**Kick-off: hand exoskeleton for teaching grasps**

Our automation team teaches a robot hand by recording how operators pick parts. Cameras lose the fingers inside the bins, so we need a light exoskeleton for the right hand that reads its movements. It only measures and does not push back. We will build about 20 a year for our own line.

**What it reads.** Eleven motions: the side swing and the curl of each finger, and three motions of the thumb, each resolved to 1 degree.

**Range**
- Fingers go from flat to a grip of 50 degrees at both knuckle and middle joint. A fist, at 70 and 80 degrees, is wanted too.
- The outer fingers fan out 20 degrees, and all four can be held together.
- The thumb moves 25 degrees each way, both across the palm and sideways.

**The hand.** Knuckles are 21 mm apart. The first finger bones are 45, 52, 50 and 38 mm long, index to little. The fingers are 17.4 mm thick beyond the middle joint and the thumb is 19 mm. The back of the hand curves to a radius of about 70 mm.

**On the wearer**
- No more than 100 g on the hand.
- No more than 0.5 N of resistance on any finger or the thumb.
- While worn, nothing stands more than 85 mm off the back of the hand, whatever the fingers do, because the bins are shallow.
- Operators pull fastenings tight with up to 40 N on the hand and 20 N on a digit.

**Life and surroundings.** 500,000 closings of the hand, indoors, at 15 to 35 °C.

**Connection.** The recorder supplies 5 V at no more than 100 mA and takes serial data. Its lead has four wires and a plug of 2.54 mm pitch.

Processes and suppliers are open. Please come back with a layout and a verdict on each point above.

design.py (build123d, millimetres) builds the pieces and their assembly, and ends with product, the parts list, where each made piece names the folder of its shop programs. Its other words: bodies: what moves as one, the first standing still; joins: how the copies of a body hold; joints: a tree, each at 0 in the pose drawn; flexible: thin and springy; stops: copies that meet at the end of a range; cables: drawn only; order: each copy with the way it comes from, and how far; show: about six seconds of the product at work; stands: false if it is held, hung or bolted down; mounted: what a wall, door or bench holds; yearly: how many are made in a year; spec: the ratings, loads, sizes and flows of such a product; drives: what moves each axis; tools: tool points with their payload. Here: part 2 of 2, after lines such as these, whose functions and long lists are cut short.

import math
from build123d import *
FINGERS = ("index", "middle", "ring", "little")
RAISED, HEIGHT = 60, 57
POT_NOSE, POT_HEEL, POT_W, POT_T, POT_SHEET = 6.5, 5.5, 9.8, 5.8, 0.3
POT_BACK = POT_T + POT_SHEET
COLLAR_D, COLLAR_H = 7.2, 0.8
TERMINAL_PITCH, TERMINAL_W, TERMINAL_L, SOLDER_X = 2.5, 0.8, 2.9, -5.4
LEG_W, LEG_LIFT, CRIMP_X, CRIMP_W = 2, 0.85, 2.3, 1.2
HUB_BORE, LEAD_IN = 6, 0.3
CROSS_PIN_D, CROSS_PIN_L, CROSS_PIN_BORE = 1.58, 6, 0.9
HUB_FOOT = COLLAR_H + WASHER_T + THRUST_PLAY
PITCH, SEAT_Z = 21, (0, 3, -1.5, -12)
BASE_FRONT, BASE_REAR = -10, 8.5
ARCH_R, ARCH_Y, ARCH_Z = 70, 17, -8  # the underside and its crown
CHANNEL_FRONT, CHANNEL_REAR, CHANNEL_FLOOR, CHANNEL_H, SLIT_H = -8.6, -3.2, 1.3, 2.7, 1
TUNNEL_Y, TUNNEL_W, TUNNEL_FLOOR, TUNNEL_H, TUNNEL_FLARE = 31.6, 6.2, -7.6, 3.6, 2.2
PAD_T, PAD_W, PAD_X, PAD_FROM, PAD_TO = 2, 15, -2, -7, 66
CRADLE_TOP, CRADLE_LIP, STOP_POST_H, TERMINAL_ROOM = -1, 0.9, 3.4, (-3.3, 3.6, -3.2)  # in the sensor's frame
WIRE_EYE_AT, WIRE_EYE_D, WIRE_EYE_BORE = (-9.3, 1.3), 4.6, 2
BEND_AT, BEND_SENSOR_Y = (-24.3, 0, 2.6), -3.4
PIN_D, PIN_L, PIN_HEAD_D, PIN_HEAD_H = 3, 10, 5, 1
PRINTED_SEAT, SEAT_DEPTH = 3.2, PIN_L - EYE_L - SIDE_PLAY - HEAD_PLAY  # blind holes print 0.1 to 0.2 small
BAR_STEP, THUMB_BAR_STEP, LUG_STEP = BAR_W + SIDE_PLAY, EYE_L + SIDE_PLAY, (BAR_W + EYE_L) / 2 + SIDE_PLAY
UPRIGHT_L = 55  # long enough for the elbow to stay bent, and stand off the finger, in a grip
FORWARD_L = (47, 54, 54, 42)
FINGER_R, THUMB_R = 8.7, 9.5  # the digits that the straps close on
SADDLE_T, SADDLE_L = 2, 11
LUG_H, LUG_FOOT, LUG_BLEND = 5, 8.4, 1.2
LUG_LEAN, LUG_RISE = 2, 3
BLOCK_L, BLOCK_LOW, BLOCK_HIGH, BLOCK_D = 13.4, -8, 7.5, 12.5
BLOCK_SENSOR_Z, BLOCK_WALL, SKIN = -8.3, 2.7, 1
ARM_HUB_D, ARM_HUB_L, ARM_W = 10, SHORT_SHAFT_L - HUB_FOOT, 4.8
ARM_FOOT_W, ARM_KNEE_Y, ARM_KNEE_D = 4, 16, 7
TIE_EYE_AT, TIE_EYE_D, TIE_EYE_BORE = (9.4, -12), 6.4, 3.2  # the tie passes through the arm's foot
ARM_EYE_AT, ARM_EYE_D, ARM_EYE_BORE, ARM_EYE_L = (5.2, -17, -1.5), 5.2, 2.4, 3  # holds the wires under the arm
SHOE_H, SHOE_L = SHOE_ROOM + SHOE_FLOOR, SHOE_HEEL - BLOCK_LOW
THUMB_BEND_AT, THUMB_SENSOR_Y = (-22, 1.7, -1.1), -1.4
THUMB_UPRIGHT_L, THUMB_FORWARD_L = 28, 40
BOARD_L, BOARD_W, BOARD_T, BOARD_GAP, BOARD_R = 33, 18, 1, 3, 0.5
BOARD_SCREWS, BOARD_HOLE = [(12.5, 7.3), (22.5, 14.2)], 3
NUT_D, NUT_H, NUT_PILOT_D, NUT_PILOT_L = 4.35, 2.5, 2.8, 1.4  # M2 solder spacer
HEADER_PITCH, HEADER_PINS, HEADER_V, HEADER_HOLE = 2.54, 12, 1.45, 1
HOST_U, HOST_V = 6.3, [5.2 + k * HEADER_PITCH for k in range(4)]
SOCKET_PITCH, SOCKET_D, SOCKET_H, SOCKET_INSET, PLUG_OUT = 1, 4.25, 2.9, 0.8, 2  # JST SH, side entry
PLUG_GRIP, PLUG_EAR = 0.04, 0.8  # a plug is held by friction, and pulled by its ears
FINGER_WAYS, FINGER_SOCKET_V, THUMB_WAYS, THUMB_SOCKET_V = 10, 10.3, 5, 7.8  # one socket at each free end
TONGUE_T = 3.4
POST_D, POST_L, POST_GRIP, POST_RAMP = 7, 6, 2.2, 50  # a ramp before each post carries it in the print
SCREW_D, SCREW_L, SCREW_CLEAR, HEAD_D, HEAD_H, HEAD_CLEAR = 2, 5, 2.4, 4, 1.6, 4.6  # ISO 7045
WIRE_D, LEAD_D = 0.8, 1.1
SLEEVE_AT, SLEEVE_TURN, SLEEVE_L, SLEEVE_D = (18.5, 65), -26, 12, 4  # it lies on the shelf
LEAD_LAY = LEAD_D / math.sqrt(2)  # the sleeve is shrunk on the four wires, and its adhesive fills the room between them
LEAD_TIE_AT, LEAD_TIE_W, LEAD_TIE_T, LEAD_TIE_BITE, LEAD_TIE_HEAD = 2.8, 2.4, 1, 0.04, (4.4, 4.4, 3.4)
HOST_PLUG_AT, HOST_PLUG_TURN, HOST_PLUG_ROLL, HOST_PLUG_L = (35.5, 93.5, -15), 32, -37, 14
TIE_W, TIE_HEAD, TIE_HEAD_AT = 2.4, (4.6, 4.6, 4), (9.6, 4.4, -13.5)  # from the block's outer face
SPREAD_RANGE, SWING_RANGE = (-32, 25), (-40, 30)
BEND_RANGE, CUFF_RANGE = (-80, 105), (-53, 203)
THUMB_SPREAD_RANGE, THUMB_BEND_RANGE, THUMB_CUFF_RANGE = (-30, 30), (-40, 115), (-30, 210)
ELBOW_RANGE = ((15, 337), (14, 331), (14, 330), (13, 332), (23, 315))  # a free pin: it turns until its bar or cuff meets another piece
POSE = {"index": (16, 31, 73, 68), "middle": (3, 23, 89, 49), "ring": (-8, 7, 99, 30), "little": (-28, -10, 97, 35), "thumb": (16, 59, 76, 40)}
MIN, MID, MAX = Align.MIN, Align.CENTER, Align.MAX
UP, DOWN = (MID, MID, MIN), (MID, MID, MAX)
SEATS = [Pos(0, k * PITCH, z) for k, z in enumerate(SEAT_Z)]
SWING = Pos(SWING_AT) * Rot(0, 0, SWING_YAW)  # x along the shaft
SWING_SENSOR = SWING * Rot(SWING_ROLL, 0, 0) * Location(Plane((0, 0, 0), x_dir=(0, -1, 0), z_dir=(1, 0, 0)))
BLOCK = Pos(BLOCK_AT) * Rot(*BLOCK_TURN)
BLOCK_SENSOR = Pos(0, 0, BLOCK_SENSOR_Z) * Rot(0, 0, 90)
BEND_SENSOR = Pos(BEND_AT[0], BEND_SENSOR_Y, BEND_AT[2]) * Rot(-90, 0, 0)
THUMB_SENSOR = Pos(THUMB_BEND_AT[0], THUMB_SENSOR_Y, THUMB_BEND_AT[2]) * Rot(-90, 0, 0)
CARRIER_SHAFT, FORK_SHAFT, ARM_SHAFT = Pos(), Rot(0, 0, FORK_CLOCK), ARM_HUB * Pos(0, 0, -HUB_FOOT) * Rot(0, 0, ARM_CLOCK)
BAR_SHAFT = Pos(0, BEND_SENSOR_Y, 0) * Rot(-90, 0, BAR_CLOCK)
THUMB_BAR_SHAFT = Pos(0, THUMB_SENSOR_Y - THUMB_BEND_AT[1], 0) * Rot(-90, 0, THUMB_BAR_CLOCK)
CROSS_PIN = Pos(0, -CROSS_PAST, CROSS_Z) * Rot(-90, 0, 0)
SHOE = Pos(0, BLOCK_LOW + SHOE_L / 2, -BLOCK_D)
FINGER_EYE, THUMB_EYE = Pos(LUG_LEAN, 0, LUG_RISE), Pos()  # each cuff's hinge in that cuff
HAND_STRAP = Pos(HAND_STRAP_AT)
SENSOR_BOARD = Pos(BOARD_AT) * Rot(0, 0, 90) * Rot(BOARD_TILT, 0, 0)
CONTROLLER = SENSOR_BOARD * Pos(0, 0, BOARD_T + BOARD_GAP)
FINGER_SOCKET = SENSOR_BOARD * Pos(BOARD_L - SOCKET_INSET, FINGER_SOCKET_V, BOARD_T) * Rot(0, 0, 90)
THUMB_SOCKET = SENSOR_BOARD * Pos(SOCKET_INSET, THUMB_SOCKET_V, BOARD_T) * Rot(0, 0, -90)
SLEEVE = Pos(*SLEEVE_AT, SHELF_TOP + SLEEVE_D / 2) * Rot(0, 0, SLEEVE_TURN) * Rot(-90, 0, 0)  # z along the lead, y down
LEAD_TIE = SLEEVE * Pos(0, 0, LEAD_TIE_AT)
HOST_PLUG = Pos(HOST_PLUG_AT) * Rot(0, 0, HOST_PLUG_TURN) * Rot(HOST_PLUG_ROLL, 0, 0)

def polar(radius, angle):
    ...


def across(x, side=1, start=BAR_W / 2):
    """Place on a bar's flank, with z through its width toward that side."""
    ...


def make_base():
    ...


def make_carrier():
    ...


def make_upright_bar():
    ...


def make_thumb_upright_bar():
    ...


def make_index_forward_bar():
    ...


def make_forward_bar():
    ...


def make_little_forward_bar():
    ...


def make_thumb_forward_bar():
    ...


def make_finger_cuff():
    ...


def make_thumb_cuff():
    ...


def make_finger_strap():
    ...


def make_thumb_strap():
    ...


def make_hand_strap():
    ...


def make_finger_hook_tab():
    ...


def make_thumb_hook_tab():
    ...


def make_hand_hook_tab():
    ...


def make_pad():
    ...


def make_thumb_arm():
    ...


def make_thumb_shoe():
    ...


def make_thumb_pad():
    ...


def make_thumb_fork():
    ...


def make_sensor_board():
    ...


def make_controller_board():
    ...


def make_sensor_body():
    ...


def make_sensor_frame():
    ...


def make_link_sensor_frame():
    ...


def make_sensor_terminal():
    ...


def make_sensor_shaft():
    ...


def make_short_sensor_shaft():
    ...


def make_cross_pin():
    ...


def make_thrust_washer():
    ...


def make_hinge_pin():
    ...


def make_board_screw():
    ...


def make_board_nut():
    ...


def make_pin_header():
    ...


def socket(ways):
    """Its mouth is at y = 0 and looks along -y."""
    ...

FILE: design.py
def plug(ways):
    with BuildPart() as piece:
        with Locations((0, 0, 0.5)):
            Box(ways * SOCKET_PITCH + 0.6, 3, 1.9 + PLUG_GRIP, align=(MID, MIN, MIN))
        with Locations((-ways * SOCKET_PITCH / 2 - 0.3, 0, 0.5)):
            Box(0.5, 3, 0.5, align=(MIN, MIN, MIN), mode=Mode.SUBTRACT)
        with Locations((0, 0, 0.2)):
            Box(ways * SOCKET_PITCH + 1, PLUG_OUT, 2.5, align=(MID, MAX, MIN))
        with Locations((0, -PLUG_OUT, 0.2)):
            Box(ways * SOCKET_PITCH + 1 + 2 * PLUG_EAR, PLUG_EAR, 2.5, align=(MID, MIN, MIN))
    return piece.part


def make_finger_socket():
    return socket(FINGER_WAYS)


def make_thumb_socket():
    return socket(THUMB_WAYS)


def make_finger_plug():
    return plug(FINGER_WAYS)


def make_thumb_plug():
    return plug(THUMB_WAYS)


def make_sleeve():
    with BuildPart() as sleeve:
        Cylinder(SLEEVE_D / 2, SLEEVE_L, align=UP)
        chamfer(sleeve.edges().filter_by(GeomType.CIRCLE), LEAD_IN)
        with BuildSketch():
            with PolarLocations(LEAD_LAY, len(HOST_V)):
                Circle(LEAD_D / 2 + 0.02)
            Circle(LEAD_LAY)
        extrude(amount=SLEEVE_L, mode=Mode.SUBTRACT)
    return sleeve.part


def make_lead_tie():
    """Drawn tight round the sleeve and the shelf's bar, with its head underneath."""
    inner, under = SLEEVE_D / 2 - LEAD_TIE_BITE, SLEEVE_D / 2 + TONGUE_T
    with BuildPart() as tie:
        with BuildSketch():
            for grown, mode in ((LEAD_TIE_T, Mode.ADD), (0, Mode.SUBTRACT)):
                Circle(inner + grown, mode=mode)
                Rectangle(2 * (inner + grown), under + grown, align=(MID, MIN), mode=mode)
        extrude(amount=LEAD_TIE_W / 2, both=True)
        fillet(tie.edges().filter_by(Axis.Z).group_by(Axis.Y)[-1], LEAD_TIE_T)
        with BuildSketch(Plane.XZ.offset(-under)):
            RectangleRounded(*LEAD_TIE_HEAD[:2], 0.7)
        extrude(amount=-LEAD_TIE_HEAD[2])
    return tie.part


def make_host_plug():
    with BuildPart() as housing:
        Box(HOST_PLUG_L, len(HOST_V) * HEADER_PITCH, HEADER_PITCH, align=(MIN, MID, MID))
        # key, contact holes and latch windows
        with Locations((HOST_PLUG_L, 0, HEADER_PITCH / 2)):
            Box(HOST_PLUG_L / 2, 1.2, 0.8, align=(MAX, MID, MIN))
        with Locations((HOST_PLUG_L, 0, 0), (HOST_PLUG_L / 2, 0, -HEADER_PITCH / 2)):
            with GridLocations(0, HEADER_PITCH, 1, len(HOST_V)):
                Box(4, 1, 1, mode=Mode.SUBTRACT)
    return housing.part


def make_tie_head():
    with BuildPart() as head:
        Box(*TIE_HEAD)
        fillet(head.edges(), 0.7)
        # the cut-off tail
        Box(TIE_HEAD[0] / 2 + 1.5, TIE_W, 1, align=(MIN, MID, MID))
    return head.part


# Where everything stands

HAND = Pos(0, 0, HEIGHT) * Rot(RAISED, 0, 0) * Rot(0, 0, -90)
DIGITS = (*FINGERS, "thumb")
ARM = HAND * SWING * BLOCK
swivel = [HAND * seat for seat in SEATS] + [ARM * Pos(0, 0, BLOCK_SENSOR_Z)]
carriers = [place * Rot(0, 0, POSE[d][0]) for place, d in zip(swivel, DIGITS)]
uprights = [place * Pos(at) * Rot(0, POSE[d][1], 0) for place, at, d in zip(carriers, [BEND_AT] * 4 + [THUMB_BEND_AT], DIGITS)]
UPRIGHTS, FORWARDS = [UPRIGHT_L] * 4 + [THUMB_UPRIGHT_L], [*FORWARD_L, THUMB_FORWARD_L]
elbows = [place * Pos(-length, 0, 0) for place, length in zip(uprights, UPRIGHTS)]
forwards = [place * Rot(0, POSE[d][2] - 180, 0) * Pos(0, -THUMB_BAR_STEP if d == "thumb" else -BAR_STEP, 0) for place, d in zip(elbows, DIGITS)]
cuffs = [place * Pos(-length, -LUG_STEP if d == "thumb" else LUG_STEP, 0) * Rot(0, POSE[d][3], 0) * (THUMB_EYE if d == "thumb" else FINGER_EYE).inverse()
         for place, length, d in zip(forwards, FORWARDS, DIGITS)]
# the mouths of the five elbows' and the five cuffs' domes, with z into each
hinges = [*[place * across(0, -1) for place in forwards[:4]], elbows[4] * across(0),
          *[place * across(-length, -1) for place, length in zip(forwards, FORWARD_L)], forwards[4] * across(-THUMB_FORWARD_L)]
pins = [place * Pos(0, 0, SEAT_DEPTH - PIN_L) for place in hinges]
# sensors 1 to 4 read spread, 5 to 8 bend, 9 to 11 the thumb's swing, spread and bend
sensors = [*swivel[:4], *[place * BEND_SENSOR for place in carriers[:4]], HAND * SWING_SENSOR, ARM * BLOCK_SENSOR, carriers[4] * THUMB_SENSOR]
shafts = [*[place * CARRIER_SHAFT for place in carriers[:4]], *[place * BAR_SHAFT for place in uprights[:4]],
          ARM * ARM_SHAFT, carriers[4] * FORK_SHAFT, uprights[4] * THUMB_BAR_SHAFT]
IN_BASE, ON_LINKS = (1, 2, 3, 4, 9), (5, 6, 7, 8, 10, 11)

if __name__ == "__main__":
    carrier, upright, forward, finger_cuff, finger_strap = make_carrier(), make_upright_bar(), make_forward_bar(), make_finger_cuff(), make_finger_strap()
    body, frame, terminal, shaft, short_shaft = make_sensor_body(), make_sensor_frame(), make_sensor_terminal(), make_sensor_shaft(), make_short_sensor_shaft()
    pin, washer, screw, nut = make_hinge_pin(), make_thrust_washer(), make_board_screw(), make_board_nut()
    link_frame, finger_hook_tab, cross_pin = make_link_sensor_frame(), make_finger_hook_tab(), make_cross_pin()
    assembly = Compound(children=[
        HAND * make_base(),  # Base-1
        HAND * Pos(PAD_X, ARCH_Y, ARCH_Z - ARCH_R) * make_pad(),  # Pad-1
        HAND * HAND_STRAP * make_hand_strap(),  # Hand strap-1
        HAND * HAND_STRAP * make_hand_hook_tab(),  # Hand hook tab-1
        *[place * carrier for place in carriers[:4]],  # Carrier
        *[place * upright for place in uprights[:4]],  # Upright bar
        forwards[0] * make_index_forward_bar(),  # Index forward bar-1
        *[place * forward for place in forwards[1:3]],  # Forward bar
        forwards[3] * make_little_forward_bar(),  # Little forward bar-1
        *[place * finger_cuff for place in cuffs[:4]],  # Finger cuff
        *[place * finger_strap for place in cuffs[:4]],  # Finger strap
        *[place * finger_hook_tab for place in cuffs[:4]],  # Finger hook tab
        ARM * make_thumb_arm(),  # Thumb arm-1
        ARM * SHOE * make_thumb_shoe(),  # Thumb shoe-1
        ARM * SHOE * Pos(0, 0, -SHOE_H - PAD_T) * make_thumb_pad(),  # Thumb pad-1
        carriers[4] * make_thumb_fork(),  # Thumb fork-1
        uprights[4] * make_thumb_upright_bar(),  # Thumb upright bar-1
        forwards[4] * make_thumb_forward_bar(),  # Thumb forward bar-1
        cuffs[4] * make_thumb_cuff(),  # Thumb cuff-1
        cuffs[4] * make_thumb_strap(),  # Thumb strap-1
        cuffs[4] * make_thumb_hook_tab(),  # Thumb hook tab-1
        *[place * pin for place in pins],  # Hinge pin
        *[sensors[n - 1] * Pos(0, 0, COLLAR_H) * washer for n in IN_BASE],  # Thrust washer
        *[place * body for place in sensors],  # Sensor body
        *[sensors[n - 1] * frame for n in IN_BASE],  # Sensor frame
        *[sensors[n - 1] * link_frame for n in ON_LINKS],  # Link sensor frame
        *[place * Pos(0, k * TERMINAL_PITCH, 0) * terminal for place in sensors for k in (-1, 0, 1)],  # Sensor terminal
        *[place * shaft for place in shafts[:8]],  # Sensor shaft
        *[place * short_shaft for place in shafts[8:]],  # Short sensor shaft
        *[place * CROSS_PIN * cross_pin for place in shafts],  # Cross pin
        HAND * SENSOR_BOARD * make_sensor_board(),  # Sensor board-1
        HAND * CONTROLLER * make_controller_board(),  # Controller board-1
        HAND * SENSOR_BOARD * Pos(BOARD_L / 2, HEADER_V, BOARD_T) * make_pin_header(),  # Pin header-1
        *[HAND * SENSOR_BOARD * Pos(u, v, BOARD_T) * nut for u, v in BOARD_SCREWS],  # Board nut
        *[HAND * SENSOR_BOARD * Pos(u, v, -POST_GRIP) * Rot(180, 0, 0) * screw for u, v in BOARD_SCREWS],  # Board screw
        HAND * FINGER_SOCKET * make_finger_socket(),  # Finger socket-1
        HAND * FINGER_SOCKET * make_finger_plug(),  # Finger plug-1
        HAND * THUMB_SOCKET * make_thumb_socket(),  # Thumb socket-1
        HAND * THUMB_SOCKET * make_thumb_plug(),  # Thumb plug-1
        HAND * SLEEVE * make_sleeve(),  # Sleeve-1
        HAND * LEAD_TIE * make_lead_tie(),  # Lead tie-1
        HAND * HOST_PLUG * make_host_plug(),  # Host plug-1
        ARM * Pos(TIE_HEAD_AT) * Rot(0, -90, 0) * make_tie_head(),  # Tie head-1
    ])

GREEN = "#2fb457 plastic"
# a position-sensing grade; the thumb's three have shorter shafts
POT = "9 mm rotary potentiometer P090L, conductive plastic, 1,000,000 cycles, 10 kohm linear, 0.03 W, knurled 6 mm shaft"
PRINTED = ["Base", "Carrier", "Upright bar", "Index forward bar", "Forward bar", "Little forward bar", "Finger cuff",
           "Thumb arm", "Thumb shoe", "Thumb fork", "Thumb upright bar", "Thumb forward bar", "Thumb cuff"]


def made(name, material, finish):
    return {"folder": name.lower().replace(" ", "_"), "material": material, "finish": finish}


def spot(place, *at):
    return [round(v, 3) for v in (place * Pos(*(at or (0, 0, 0)))).position]


def way(place, *along):
    return [round(v, 5) for v in (place * Pos(*along)).position - place.position]


def frame_of(n):
    return f"Sensor frame-{IN_BASE.index(n) + 1}" if n in IN_BASE else f"Link sensor frame-{ON_LINKS.index(n) + 1}"


def sensor(n):
    """The fixed parts of sensor n."""
    return [f"Sensor body-{n}", frame_of(n), *[f"Sensor terminal-{3 * n - k}" for k in (2, 1, 0)]]


def shaft_of(n):
    return f"Sensor shaft-{n}" if n <= 8 else f"Short sensor shaft-{n - 8}"


def rotor(n):
    """What turns with the hub of sensor n."""
    return [shaft_of(n), f"Cross pin-{n}"]


def pinned(n, hub):
    return [[f"Cross pin-{n}", copy, "press"] for copy in (hub, shaft_of(n))]


CARRIER_COPIES = [*[f"Carrier-{n}" for n in (1, 2, 3, 4)], "Thumb fork-1"]
UPRIGHT_COPIES = [*[f"Upright bar-{n}" for n in (1, 2, 3, 4)], "Thumb upright bar-1"]
FORWARD_COPIES = ["Index forward bar-1", "Forward bar-1", "Forward bar-2", "Little forward bar-1", "Thumb forward bar-1"]
CUFF_COPIES = [*[f"Finger cuff-{n}" for n in (1, 2, 3, 4)], "Thumb cuff-1"]
STRAP_COPIES = [*[f"Finger strap-{n}" for n in (1, 2, 3, 4)], "Thumb strap-1"]
HOOK_COPIES = [*[f"Finger hook tab-{n}" for n in (1, 2, 3, 4)], "Thumb hook tab-1"]
SPREAD_SENSORS, BEND_SENSORS, SWING_SENSOR_NO = (1, 2, 3, 4, 10), (5, 6, 7, 8, 11), 9
LIMITS = [*[(SPREAD_RANGE, BEND_RANGE, elbow, CUFF_RANGE) for elbow in ELBOW_RANGE[:4]],
          (THUMB_SPREAD_RANGE, THUMB_BEND_RANGE, ELBOW_RANGE[4], THUMB_CUFF_RANGE)]

bodies = {"base": ["Base-1"], "thumb arm": ["Thumb arm-1", *rotor(SWING_SENSOR_NO), *sensor(SPREAD_SENSORS[4]), "Thumb shoe-1", "Thumb pad-1", "Tie head-1"]}
# Each strap is loop tape, pile outward, sewn to itself round one bar; the hook tab sewn on its tail grips the pile behind the other bar.
# The sensors, the hinge pins and the thumb's shoe are set in epoxy, and the pads are self-adhesive. Hot-melt covers every solder
# joint on a sensor and holds the wires in the base's windows and in the eyes.
joins = [["Pad-1", "Base-1", "glue"], ["Hand strap-1", "Base-1", "sew"], ["Hand hook tab-1", "Hand strap-1", "sew"],
         [frame_of(SWING_SENSOR_NO), "Base-1", "glue"], *pinned(SWING_SENSOR_NO, "Thumb arm-1"),
         ["Thumb shoe-1", "Thumb arm-1", "glue"], ["Thumb pad-1", "Thumb shoe-1", "glue"],
         ["Pin header-1", "Sensor board-1", "solder"], ["Pin header-1", "Controller board-1", "solder"],
         ["Finger socket-1", "Sensor board-1", "solder"], ["Thumb socket-1", "Sensor board-1", "solder"],
         ["Board nut-1", "Sensor board-1", "solder"], ["Board nut-2", "Sensor board-1", "solder"],
         ["Lead tie-1", "Sleeve-1", "tie"], ["Lead tie-1", "Base-1", "tie"],  # the lead's strain relief
         ["Finger plug-1", "Finger socket-1", "press"], ["Thumb plug-1", "Thumb socket-1", "press"]]
joints = [{"name": "thumb swing", "type": "hinge", "on": "base", "moves": "thumb arm", "at": spot(HAND * SWING, HUB_FOOT + ARM_HUB_L / 2, 0, 0),
           "axis": way(HAND * SWING, 1, 0, 0), "range": list(SWING_RANGE), "holds_by": "hand"}]
stops = [{"joint": "thumb swing", "at": end, "between": ["Thumb arm-1", "Base-1"]} for end in SWING_RANGE]
for k, d in enumerate(DIGITS):
    seat, seat_body = ("Thumb arm-1", "thumb arm") if d == "thumb" else ("Base-1", "base")
    links = {f"{d} carrier": [CARRIER_COPIES[k], *rotor(SPREAD_SENSORS[k]), *sensor(BEND_SENSORS[k])],
             f"{d} upright": [UPRIGHT_COPIES[k], *rotor(BEND_SENSORS[k])],
             f"{d} forward": [FORWARD_COPIES[k]],
             f"{d} cuff": [CUFF_COPIES[k], STRAP_COPIES[k], HOOK_COPIES[k]]}
    for n, link in ((k + 1, f"{d} upright" if d == "thumb" else f"{d} forward"), (k + 6, f"{d} forward")):
        links[link].append(f"Hinge pin-{n}")
        joins.append([f"Hinge pin-{n}", links[link][0], "glue"])
    bodies |= links
    joins += [[frame_of(SPREAD_SENSORS[k]), seat, "glue"], [frame_of(BEND_SENSORS[k]), CARRIER_COPIES[k], "glue"],
              *pinned(SPREAD_SENSORS[k], CARRIER_COPIES[k]), *pinned(BEND_SENSORS[k], UPRIGHT_COPIES[k]),
              [STRAP_COPIES[k], CUFF_COPIES[k], "sew"], [HOOK_COPIES[k], STRAP_COPIES[k], "sew"]]
    chain = [(seat_body, seat), *[(name, copies[0]) for name, copies in links.items()]]
    places = [(carriers[k], (0, 0, 1)), (uprights[k], (0, 1, 0)), (forwards[k], (0, 1, 0)), (forwards[k] * Pos(-FORWARDS[k], 0, 0), (0, 1, 0))]
    for name, (place, axis), fixed, moving, limits, posed in zip(("spread", "bend", "elbow", "cuff"), places, chain, chain[1:], LIMITS[k], POSE[d]):
        joint = {"name": f"{d} {name}", "type": "hinge", "on": fixed[0], "moves": moving[0], "at": spot(place), "axis": way(place, *axis),
                 "range": [end - posed for end in limits], "holds_by": "hand"}
        if name == "spread" and d != "thumb":  # the neighbours give way, and every other cuff is lifted past the next
            joint["after"] = {f"{other} spread": SPREAD_RANGE[n < k] - POSE[other][0] for n, other in enumerate(FINGERS) if n != k}
            joint["after"] |= {f"{other} bend": (80, 10)[n % 2] - POSE[other][1] for n, other in enumerate(FINGERS)}
        if name == "bend":  # the elbow opens as the digit curls
            joint["after"] = {f"{d} elbow": 160 - POSE[d][2]}
        if name == "elbow":  # with the upright raised and the cuff square to its bar
            joint["after"] = {f"{d} bend": 60 - POSE[d][1], f"{d} cuff": 90 - POSE[d][3]}
            stops.append({"joint": joint["name"], "at": joint["range"][0], "between": [(FORWARD_COPIES if d == "thumb" else CUFF_COPIES)[k], CARRIER_COPIES[k]]})
        else:
            stops += [{"joint": joint["name"], "at": end, "between": [moving[1], fixed[1]]} for end in joint["range"]]
        joints.append(joint)


def put(copies, place, along, travel):
    return {"put": copies, "from": way(place, *along), "travel": travel}


def pin_in(n):
    return put([f"Cross pin-{n}"], shafts[n - 1] * CROSS_PIN, (0, 0, 1), CROSS_PIN_L + 1)


def linkage(k):
    """Steps that build one digit's chain on its carrier."""
    return [{"put": [CARRIER_COPIES[k]]},
            put([UPRIGHT_COPIES[k]], carriers[k] * Rot(0, 55 if k == 4 else 25, 0), (-1, 0, 0), 25),
            put([*sensor(BEND_SENSORS[k]), shaft_of(BEND_SENSORS[k])], carriers[k], (0, -1, 0), 20), pin_in(BEND_SENSORS[k]),
            put([FORWARD_COPIES[k]], forwards[k], (0, -1, 0), 15),
            put([f"Hinge pin-{k + 1}"], hinges[k], (0, 0, -1), 15),
            {"group": f"{DIGITS[k]} saddle", "steps": [{"put": [CUFF_COPIES[k]]}, {"put": [STRAP_COPIES[k]], "in_place": "threaded"},
                                                       {"put": [HOOK_COPIES[k]], "in_place": "threaded"}]},
            put([f"@{DIGITS[k]} saddle"], hinges[k + 5], (0, 0, -1), 25),
            put([f"Hinge pin-{k + 6}"], hinges[k + 5], (0, 0, -1), 15)]


# Each shaft's slot is set square to its hub's cross hole, which keeps the joint's range inside the sensor's 280 degrees. A carrier is
# turned toward the little finger to be drilled and pinned, before the next goes on. The wires are soldered through the base's windows
# before the carriers go on, and the finger plug's contacts are clipped in after their wires have passed the tunnel.
# The boards go on after the carriers, since the drill's chuck needs their room at the index carrier.
BOARDS = HAND * SENSOR_BOARD

order = [{"put": ["Base-1"]},
         *[put([*sensor(n), shaft_of(n)], HAND, (0, 0, 1), 15) for n in SPREAD_SENSORS[:4]],
         put([*sensor(SWING_SENSOR_NO), shaft_of(SWING_SENSOR_NO)], HAND * SWING_SENSOR, (0, -1, 0), 20),
         *[put([f"Thrust washer-{k + 1}"], sensors[n - 1], (0, 0, 1), 12) for k, n in enumerate(IN_BASE)],
         *[step for k, finger in enumerate(FINGERS)
           for step in ({"group": finger, "steps": linkage(k)}, put([f"@{finger}"], HAND, (0, 0, 1), 30), pin_in(SPREAD_SENSORS[k]))],
         {"group": "boards", "steps": [{"put": ["Sensor board-1"]},
                                       put(["Finger socket-1", "Thumb socket-1", "Board nut-1", "Board nut-2", "Pin header-1"], BOARDS, (0, 0, 1), 10),
                                       put(["Controller board-1"], BOARDS, (0, 0, 1), 10)]},
         {"put": ["@boards"], "path": [way(BOARDS, 0, 0, 1), way(HAND, 0, 0, 25)]},
         put(["Board screw-1", "Board screw-2"], BOARDS, (0, 0, -1), 10),
         {"group": "thumb", "steps": [{"put": ["Thumb arm-1"]}, {"group": "thumb chain", "steps": linkage(4)}, put(["@thumb chain"], ARM, (-1, 0, 0), 20),
                                      put([*sensor(SPREAD_SENSORS[4]), shaft_of(SPREAD_SENSORS[4])], ARM, (0, 0, -1), 15), pin_in(SPREAD_SENSORS[4]),
                                      put(["Thumb shoe-1"], ARM, (0, 0, -1), 10), put(["Thumb pad-1"], ARM, (0, 0, -1), 10)]},
         put(["@thumb"], HAND * SWING, (1, 0, 0), 20), pin_in(SWING_SENSOR_NO),
         put(["Finger plug-1"], HAND * FINGER_SOCKET, (0, -1, 0), 8), put(["Thumb plug-1"], HAND * THUMB_SOCKET, (0, -1, 0), 6),
         put(["Sleeve-1"], HAND, (0, 0, 1), 10), {"put": ["Lead tie-1"], "in_place": "tied"},
         put(["Pad-1"], HAND, (0, 0, -1), 10),
         {"put": ["Hand strap-1"], "in_place": "threaded"}, {"put": ["Hand hook tab-1"], "in_place": "threaded"},
         put(["Host plug-1"], HAND, (0, 0, 1), 20),
         {"put": ["Tie head-1"], "in_place": "tied"}]

KNUCKLE, PHALANX, CUFF_PAST = Vector(21, -25), (45, 52, 50, 38), 16  # the wearer's fingers, forward and up from each spread axis


def curl(k, spread, knuckle, middle):
    """Joint values at which the cuff follows a finger that is bent so far at its knuckle and its middle joint."""
    pitch = -knuckle - middle
    eye = polar(CUFF_PAST - LUG_LEAN, pitch) + polar(LUG_H + LUG_RISE + SADDLE_T + FINGER_R, pitch + 90)
    reach = KNUCKLE + polar(PHALANX[k], -knuckle) + eye - Vector(-BEND_AT[0], BEND_AT[2])
    a, b, c = UPRIGHT_L, FORWARD_L[k], reach.length
    elbow = math.degrees(math.acos((a * a + b * b - c * c) / (2 * a * b)))
    bend = math.degrees(math.atan2(reach.Y, reach.X) + math.acos((a * a + c * c - b * b) / (2 * a * c)))
    angles = (spread, bend, elbow, pitch - bend - elbow + 180)
    return {f"{FINGERS[k]} {name}": round(angle - posed) for name, angle, posed in zip(("spread", "bend", "elbow", "cuff"), angles, POSE[FINGERS[k]])}


def gesture(spreads, bends, thumb, seconds):
    move = {f"thumb {name}": angle for name, angle in zip(("swing", "spread", "bend", "elbow", "cuff"), thumb)}
    for k in range(4):
        move |= curl(k, spreads[k], *bends[k])
    return {"move": move, "seconds": seconds}


FANNED, TOGETHER, FLAT, CURLED = (22, 5, -12, -29), (0, 0, 0, 0), (0, 0), (60, 60)
show = [gesture(FANNED, [FLAT] * 4, (-30, 8, 8, -8, 8), 1.1),  # open hand
        gesture(TOGETHER, [FLAT] * 4, (-20, -25, 0, 0, 0), 0.7),
        gesture(TOGETHER, [CURLED] * 4, (15, -12, -45, 35, -25), 1.3),  # grasp
        gesture(TOGETHER, [FLAT, CURLED, CURLED, CURLED], (-10, 5, -10, 10, -5), 0.9),  # point
        gesture(FANNED, [(40, 35), (15, 15), (5, 10), FLAT], (20, -20, -35, 28, -20), 1.1),  # pinch
        {"move": {joint["name"]: 0 for joint in joints}, "seconds": 0.9}]

RED, BLACK, GREY, ORANGE, YELLOW, BROWN = [f"{colour} plastic" for colour in ("#b82840", "black", "#34303a", "#d8641e", "#e0b83c", "#4a2c22")]
GROUND, WIPER, SUPPLY = -1, 0, 1  # a sensor's terminals
COLOURS = {GROUND: BLACK, WIPER: GREY, SUPPLY: RED}


def on(body, place, *points):
    return [(body, (place * Pos(*point)).position) for point in points]


def wire(finish, points, d=WIRE_D):
    """A wire that runs smoothly through the points."""
    legs = [(b - a) / (b - a).length ** 2 for (_, a), (_, b) in zip(points, points[1:])]
    ways = [along.normalized() for along in (legs[0], *[a + b for a, b in zip(legs, legs[1:])], legs[-1])]
    return {"d": d, "finish": finish, "through": [[body, [round(v, 2) for v in at], [round(v, 3) for v in along]] for (body, at), along in zip(points, ways)]}


def soldered(n, terminal, *leaving):
    """A wire's end on a terminal of sensor n, and its next points in the sensor's frame, measured from that terminal."""
    body = next((name for name, copies in bodies.items() if f"Sensor body-{n}" in copies), "base")
    return on(body, sensors[n - 1] * Pos(SOLDER_X, terminal * TERMINAL_PITCH, -POT_BACK - WIRE_D / 2), (0, 0, 0), *leaving)


def clamped(n, terminal, aside=0):
    """From a terminal, under the sensor's folded legs, to its heel."""
    return soldered(n, terminal, (1.6, aside / 2, 0), *[(x - SOLDER_X, aside, POT_SHEET - 0.03) for x in (-LEG_W, LEG_W, POT_HEEL - 0.5)])


def plugged(socket_place, ways, pin):
    across_plug = (pin - (ways + 1) / 2) * SOCKET_PITCH
    return on("base", HAND * socket_place, (across_plug, -PLUG_OUT - 1.2, 1.5), (across_plug, -PLUG_OUT, 1.5))


def slack_loop(k, terminal):
    """From a bend sensor, behind its fork and in a hanging loop, to the base's window."""
    z = 2 - 0.9 * terminal
    aside = 1 + 0.9 * terminal
    behind = on(f"{FINGERS[k]} carrier", carriers[k], (-16.6, -8.6, z - 0.6 * terminal), (-15.6, -6, z), (-15.3, -3, z - 0.4), (-15.3, aside - 0.4, z - 3.4), (-15.6, aside, -5))
    hanging = on("base", swivel[k] * Rot(0, 0, 0.7 * POSE[FINGERS[k]][0]), (-15.2, aside - 0.6, -8.4))
    return [*clamped(BEND_SENSORS[k], terminal), *behind, *hanging,
            *on("base", swivel[k], (-12.4, aside - 1 - POSE[FINGERS[k]][0] / 15, -9.2), (BASE_FRONT + 0.4, 1.1 * terminal, -7.7))]


def in_channel(lane, first, last):
    """Along the channel in one of six lanes: four on its floor, and two above them, clear of the gable."""
    x, height = (CHANNEL_FRONT + 0.5 + 0.85 * lane, 0.55) if lane < 4 else (CHANNEL_FRONT - 0.5 + 0.85 * lane, 1.35)
    steps = max(math.ceil(abs(last - first) / 7), 1)
    on_floor = lambda y: ARCH_Z - ARCH_R + math.sqrt((ARCH_R + CHANNEL_FLOOR + height) ** 2 - (y - ARCH_Y) ** 2)
    return on("base", HAND, *[(x, y, on_floor(y) + 0.5 * (y == first and lane < 4)) for y in (first + (last - first) * k / steps for k in range(steps + 1))])


def to_finger_plug(start_y, lane, pin):
    """Along the channel, through the tunnel, along the boards' front edge, and in a service loop into the plug."""
    side = math.copysign(1, start_y - TUNNEL_Y)
    column, row = divmod(pin - 1, 4)
    x, y, z = BASE_REAR + 0.55 + 0.85 * column, TUNNEL_Y + 0.85 * (1 - column), TUNNEL_FLOOR + 0.55 + 0.83 * row
    first, last = start_y - 4.5 * side, TUNNEL_Y + 4.5 * side
    end = plugged(FINGER_SOCKET, FINGER_WAYS, pin)
    mouth = (HAND.inverse() * Pos(end[0][1])).position
    loop = [((x + mouth.X) / 2 - turn.X * (mouth.X - x - 0.6) / 2, mouth.Y + turn.Y * (1 + (mouth.X - x) / 5), mouth.Z + (1 + turn.X) / 2 * (z - 1.6 - mouth.Z) - 2 * turn.Y**3)
            for turn in (polar(1, angle) for angle in (0, 45, 90, 135))]
    return [*in_channel(lane, first, last)[: None if abs(last - first) > 3 else 1],
            *on("base", HAND, (-4.8 + 0.4 * lane, y + 0.5 * side, (z - 6.4) / 2), (1, y, z), (BASE_REAR - 3.4, y, z), (x - 1.1, y + 1.1, z), (x, y + 4, z + 0.6), (x, 43, z + 0.9), (x + 0.2, 48, z - 0.2), *loop), *end]


def along_arm(lane):
    """Round the hub, through the eye under the knee, and inside the tie to the block."""
    x, z = lane
    eye = [Vector(ARM_EYE_AT) + (x, y, z) for y in (ARM_EYE_L, 0, -ARM_EYE_L / 2 - 0.5)]
    return [*on("base", HAND * SWING, (10 + 1.6 * x, 6.5 + x, -0.5 + z)),
            *on("thumb arm", HAND * SWING, (11.8 + 2 * x, -1.5, -1.2 + z), (9.3 + 1.5 * x, -9, -2 + z), *eye),
            *on("thumb arm", ARM, (4.4 + x, 21.5, -12.4 + z), (0.6 + x, 12, -16.4 + z))]


def under_fork(terminal):
    """Along the shoe's front and, in a loop, to the thumb's bend sensor."""
    return [*on("thumb arm", ARM, (-8.1 - 0.8 * terminal, 1, -15.2 + 0.4 * terminal), (-8 - 0.8 * terminal, -7, -14.2 + 0.5 * terminal), (-7.2 - 0.7 * terminal, -11.5, -13 - 0.5 * terminal)),
            *on("thumb carrier", carriers[4], (-12.6, -11.5 + 0.3 * terminal, -2.6 - 1.6 * terminal)), *clamped(BEND_SENSORS[4], terminal)[::-1]]


# Rails: 5 V, 0.1 A from the host by the lead, through a resettable fuse to the controller's regulator; 3.3 V, 15 mA from it to the
#   processor, the multiplexer and the eleven dividers (0.33 mA each). Supply and ground run on from the index finger's sensors to the
#   little finger's, and from the swing sensor along the thumb; wires that share a terminal are twisted together first.
# Finger plug: 1 little bend, 2 little spread, 3 ring bend, 4 ring spread, 5 ground, 6 supply, 7 middle spread, 8 middle bend,
#   9 index spread, 10 index bend; the eight wipers reach ADC3 through the multiplexer.
# Thumb plug: 1 supply, 2 ground, 3 swing, 4 spread, 5 bend; the three wipers go to ADC0 to ADC2.
# Host lead: red 5 V, brown ground, orange and yellow serial data; it lies slack between the controller and its tie on the base.
cables = []
for k, (bend_pin, spread_pin, lane) in enumerate([(10, 9, 0), (8, 7, 4), (3, 4, 2), (1, 2, 0)]):
    onward = math.copysign(1, TUNNEL_Y - k * PITCH)
    cables += [wire(COLOURS[t], slack_loop(k, t) + soldered(SPREAD_SENSORS[k], t, (-1.8, -0.6 * t, -0.2))[::-1]) for t in (GROUND, SUPPLY)]
    cables += [wire(GREY, slack_loop(k, WIPER) + on("base", swivel[k], (-7.9, 1.2 * onward, -7.4)) + to_finger_plug(k * PITCH, lane, bend_pin)),
               wire(GREY, soldered(SPREAD_SENSORS[k], WIPER, (0, 1.2 * onward, -0.3)) + to_finger_plug(k * PITCH, lane + 1, spread_pin))]
for t, pin, lane in ((GROUND, 5, 2), (SUPPLY, 6, 3)):
    cables.append(wire(COLOURS[t], soldered(SPREAD_SENSORS[0], t, (-0.3, 1.2, -0.3)) + to_finger_plug(1, lane, pin)))
    for k in range(3):
        cables.append(wire(COLOURS[t], soldered(k + 1, t, (0.4, 1, -0.2 - 0.7 * (t > 0) * k)) + in_channel(lane + 2, k * PITCH + 5.5, (k + 1) * PITCH - 6 + k // 2) + soldered(k + 2, t, (0.3, -0.8, -0.2 - 1.2 * (k == 0)))[::-1]))
for t, pin in ((SUPPLY, 1), (GROUND, 2), (WIPER, 3)):
    cables.append(wire(COLOURS[t], soldered(SWING_SENSOR_NO, t, (-2.5, 0, 0), (-6.5, 0.3 * t, 1.2)) + plugged(THUMB_SOCKET, THUMB_WAYS, pin)))
for t, lane in ((SUPPLY, (-0.45, 0.45)), (GROUND, (0.45, 0.45))):
    nose, eye = -POT_NOSE - POT_SHEET - WIRE_D / 2, Vector(WIRE_EYE_AT) + (0, 0.45 * t)
    start = on("base", sensors[SWING_SENSOR_NO - 1], (nose, t * TERMINAL_PITCH, -POT_BACK + 0.5), (nose - 1.7, t * TERMINAL_PITCH - 0.4 * t + 0.2, -4.6),
               *[(eye.X, eye.Y + rise, z) for rise, z in ((0.2 * t, -2), (0, 0.2), (0, STOP_POST_H + 1))])
    turning = on("thumb arm", ARM, (-1.6 - 2.1 * t, 7.6, -15 - 0.2 * t), (-5 - 1.3 * t, 8.6 - 0.3 * t, -15.6 - 0.2 * t), (-7.9 - 0.8 * t, 6, -15.6 + 0.3 * t))
    cables += [wire(COLOURS[t], start + along_arm(lane) + clamped(SPREAD_SENSORS[4], t, -0.42)[::-1]),
               wire(COLOURS[t], clamped(SPREAD_SENSORS[4], t, 0.42) + turning + under_fork(t))]
cables += [wire(GREY, plugged(THUMB_SOCKET, THUMB_WAYS, 4)[::-1] + along_arm((-0.45, -0.45)) + clamped(SPREAD_SENSORS[4], WIPER)[::-1]),
           wire(GREY, plugged(THUMB_SOCKET, THUMB_WAYS, 5)[::-1] + along_arm((0.45, -0.45)) + on("thumb arm", ARM, (-2.4, 8.2, -17), (-6.6, 7, -16.8), (-8.2, 4.6, -16.2)) + under_fork(WIPER))]
for k, (finish, v) in enumerate(zip((YELLOW, ORANGE, BROWN, RED), HOST_V)):
    lay = polar(LEAD_LAY, 90 * k)
    cables.append(wire(finish, [*on("base", HAND * CONTROLLER, (HOST_U, v, BOARD_T), (HOST_U + 0.2, v, 1.8), (HOST_U + 3.5, v, 4.4), (19, 0.7 * v - 0.5, 3.4),
                                    (BOARD_L, 2.9 - lay.X, 2.8 - lay.Y)),
                                *on("base", HAND * SLEEVE, (8.3 + lay.X, -8.8 + 0.6 * lay.Y, -4.2 - 0.9 * lay.Y), (2.2 + 0.8 * lay.X, -2.3 + 0.7 * lay.Y, -4.4 - 0.7 * lay.Y - 0.5 * lay.X),
                                    *[(lay.X, lay.Y, z) for z in (0, 0.5, SLEEVE_L, SLEEVE_L + 0.6)]),
                                *on("base", HAND, (29.5 + 0.8 * lay.X, 84 - 0.6 * lay.X, -12.5 - lay.Y)),
                                *on("base", HAND * HOST_PLUG, (-3, (k - 1.5) * 2.2, 0), (0, (k - 1.5) * HEADER_PITCH, 0))], LEAD_D))
# The tie passes through the arm's foot and round the thumb's root, so that the block swings with the thumb, and hangs loosely
tie = [*on("thumb arm", ARM, TIE_HEAD_AT, (9.2, 7.6, -12.3), (BLOCK_L / 2, *TIE_EYE_AT), (BLOCK_L / 2 - ARM_FOOT_W, *TIE_EYE_AT), (-2.5, 10.3, -13.4), (-15, 9.6, -24)),
       *on("base", HAND, (3.5, -20.5, -31), (-5, -17.5, -32.5), (-11.5, -11.5, -34), (-10, -5, -33), (-1, -3, -36.5)),
       *on("thumb arm", ARM, (-19.5, -4.8, -50), (-10, -18, -40), (1.7, -15.8, -25), (7.8, -7.5, -16.5), (9.4, -1, -14), TIE_HEAD_AT)]
cables.append(wire("white plastic", tie, TIE_W))

product = {
    "name": "Dexmo Alpha hand-tracking exoskeleton",
    "yearly": 20,
    "pieces": {
        **{name: made(name, "PLA", GREEN) for name in PRINTED},
        **{name: made(name, "fabric", "black fabric") for name in ("Hand strap", "Finger strap", "Thumb strap", "Hand hook tab", "Finger hook tab", "Thumb hook tab")},
        **{name: made(name, "foam", "black foam") for name in ("Pad", "Thumb pad")},
        "Sensor board": made("Sensor board", "FR4", "#23293a plastic"),
        "Controller board": made("Controller board", "FR4", "#2c3f6e plastic"),
        "Sensor body": {"bought": POT, "finish": "black plastic", "material": "PBT-GF30", "grams": 0.9},
        "Sensor frame": {"bought": POT, "finish": "zinc steel", "material": "steel DC01", "grams": 0.7},
        "Link sensor frame": {"bought": POT, "finish": "zinc steel", "material": "steel DC01", "grams": 0.7},
        "Sensor terminal": {"bought": POT, "finish": "tin", "material": "brass C260", "grams": 0.01},
        "Sensor shaft": {"bought": POT, "finish": "#3a3840 plastic", "material": "acetal (POM)", "grams": 0.4},
        "Short sensor shaft": {"bought": POT, "finish": "#3a3840 plastic", "material": "acetal (POM)", "grams": 0.3},
        "Hinge pin": {"bought": "clevis pin ISO 2341 A 3 x 10, stainless", "finish": "stainless steel", "material": "stainless steel 303", "grams": 0.7},
        "Cross pin": {"bought": "coiled spring pin ISO 8751 1.5 x 6, stainless", "finish": "stainless steel", "material": "stainless spring steel 301", "grams": 0.06},
        "Thrust washer": {"bought": "graphite-filled nylon shim washer 6.2 x 8 x 0.5", "finish": "black plastic", "material": "PA6", "grams": 0.01},
        "Board screw": {"bought": "ISO7045 M2x5"},  # set with thread lock
        "Board nut": {"bought": "solder spacer M2 x 2.5, Wuerth WA-SMSI 9774025243", "finish": "tin", "material": "steel DC01", "grams": 0.25,
                      "threads": [{"male": False, "d": SCREW_D, "pitch": 0.4, "from": [0, 0, -NUT_PILOT_L], "to": [0, 0, NUT_H]}]},
        "Pin header": {"bought": "turned-pin header 1 x 12, 2.54 mm pitch, 3 mm body, 3 A", "finish": "black plastic", "material": "PBT-GF30", "grams": 0.7},
        "Finger socket": {"bought": "JST SH socket SM10B-SRSS-TB, 1 A", "finish": "black plastic", "material": "PA6", "grams": 0.2},
        "Thumb socket": {"bought": "JST SH socket SM05B-SRSS-TB, 1 A", "finish": "black plastic", "material": "PA6", "grams": 0.1},
        "Finger plug": {"bought": "JST SH plug SHR-10V-S-B, 1 A", "finish": "black plastic", "material": "PA6", "grams": 0.2},
        "Thumb plug": {"bought": "JST SH plug SHR-05V-S-B, 1 A", "finish": "black plastic", "material": "PA6", "grams": 0.1},
        "Sleeve": {"bought": "adhesive-lined polyolefin heat-shrink sleeve 4.8/1.6, shrunk", "finish": "black rubber", "material": "LDPE", "grams": 0.1},
        "Lead tie": {"bought": "nylon cable tie 2.5 x 100, cut off", "finish": "black plastic", "material": "PA6", "grams": 0.15, "flexible": True},
        "Host plug": {"bought": "keyed crimp plug 1 x 4, 2.54 mm pitch, 3 A", "finish": "black plastic", "material": "PA6", "grams": 0.6},
        "Tie head": {"bought": "nylon cable tie 2.5 x 200, its head", "finish": "white plastic", "material": "PA6", "grams": 0.1},
    },
    "bodies": bodies,
    "joins": joins,
    "joints": joints,
    "stops": stops,
    "drives": [],  # passive: no motor anywhere
    "cables": cables,
    "order": order,
    "show": show,
    "stands": False,
    "mounted": ["Base-1", "Hand strap-1"],  # worn on the hand
    "tools": [{"on": copy, "at": spot(place, 0, 0, -LUG_H - SADDLE_T), "payload_kg": 0} for copy, place in zip(CUFF_COPIES, cuffs)],
    "spec": {"grams": 86, "volts": 5, "watts": 0.1},
}
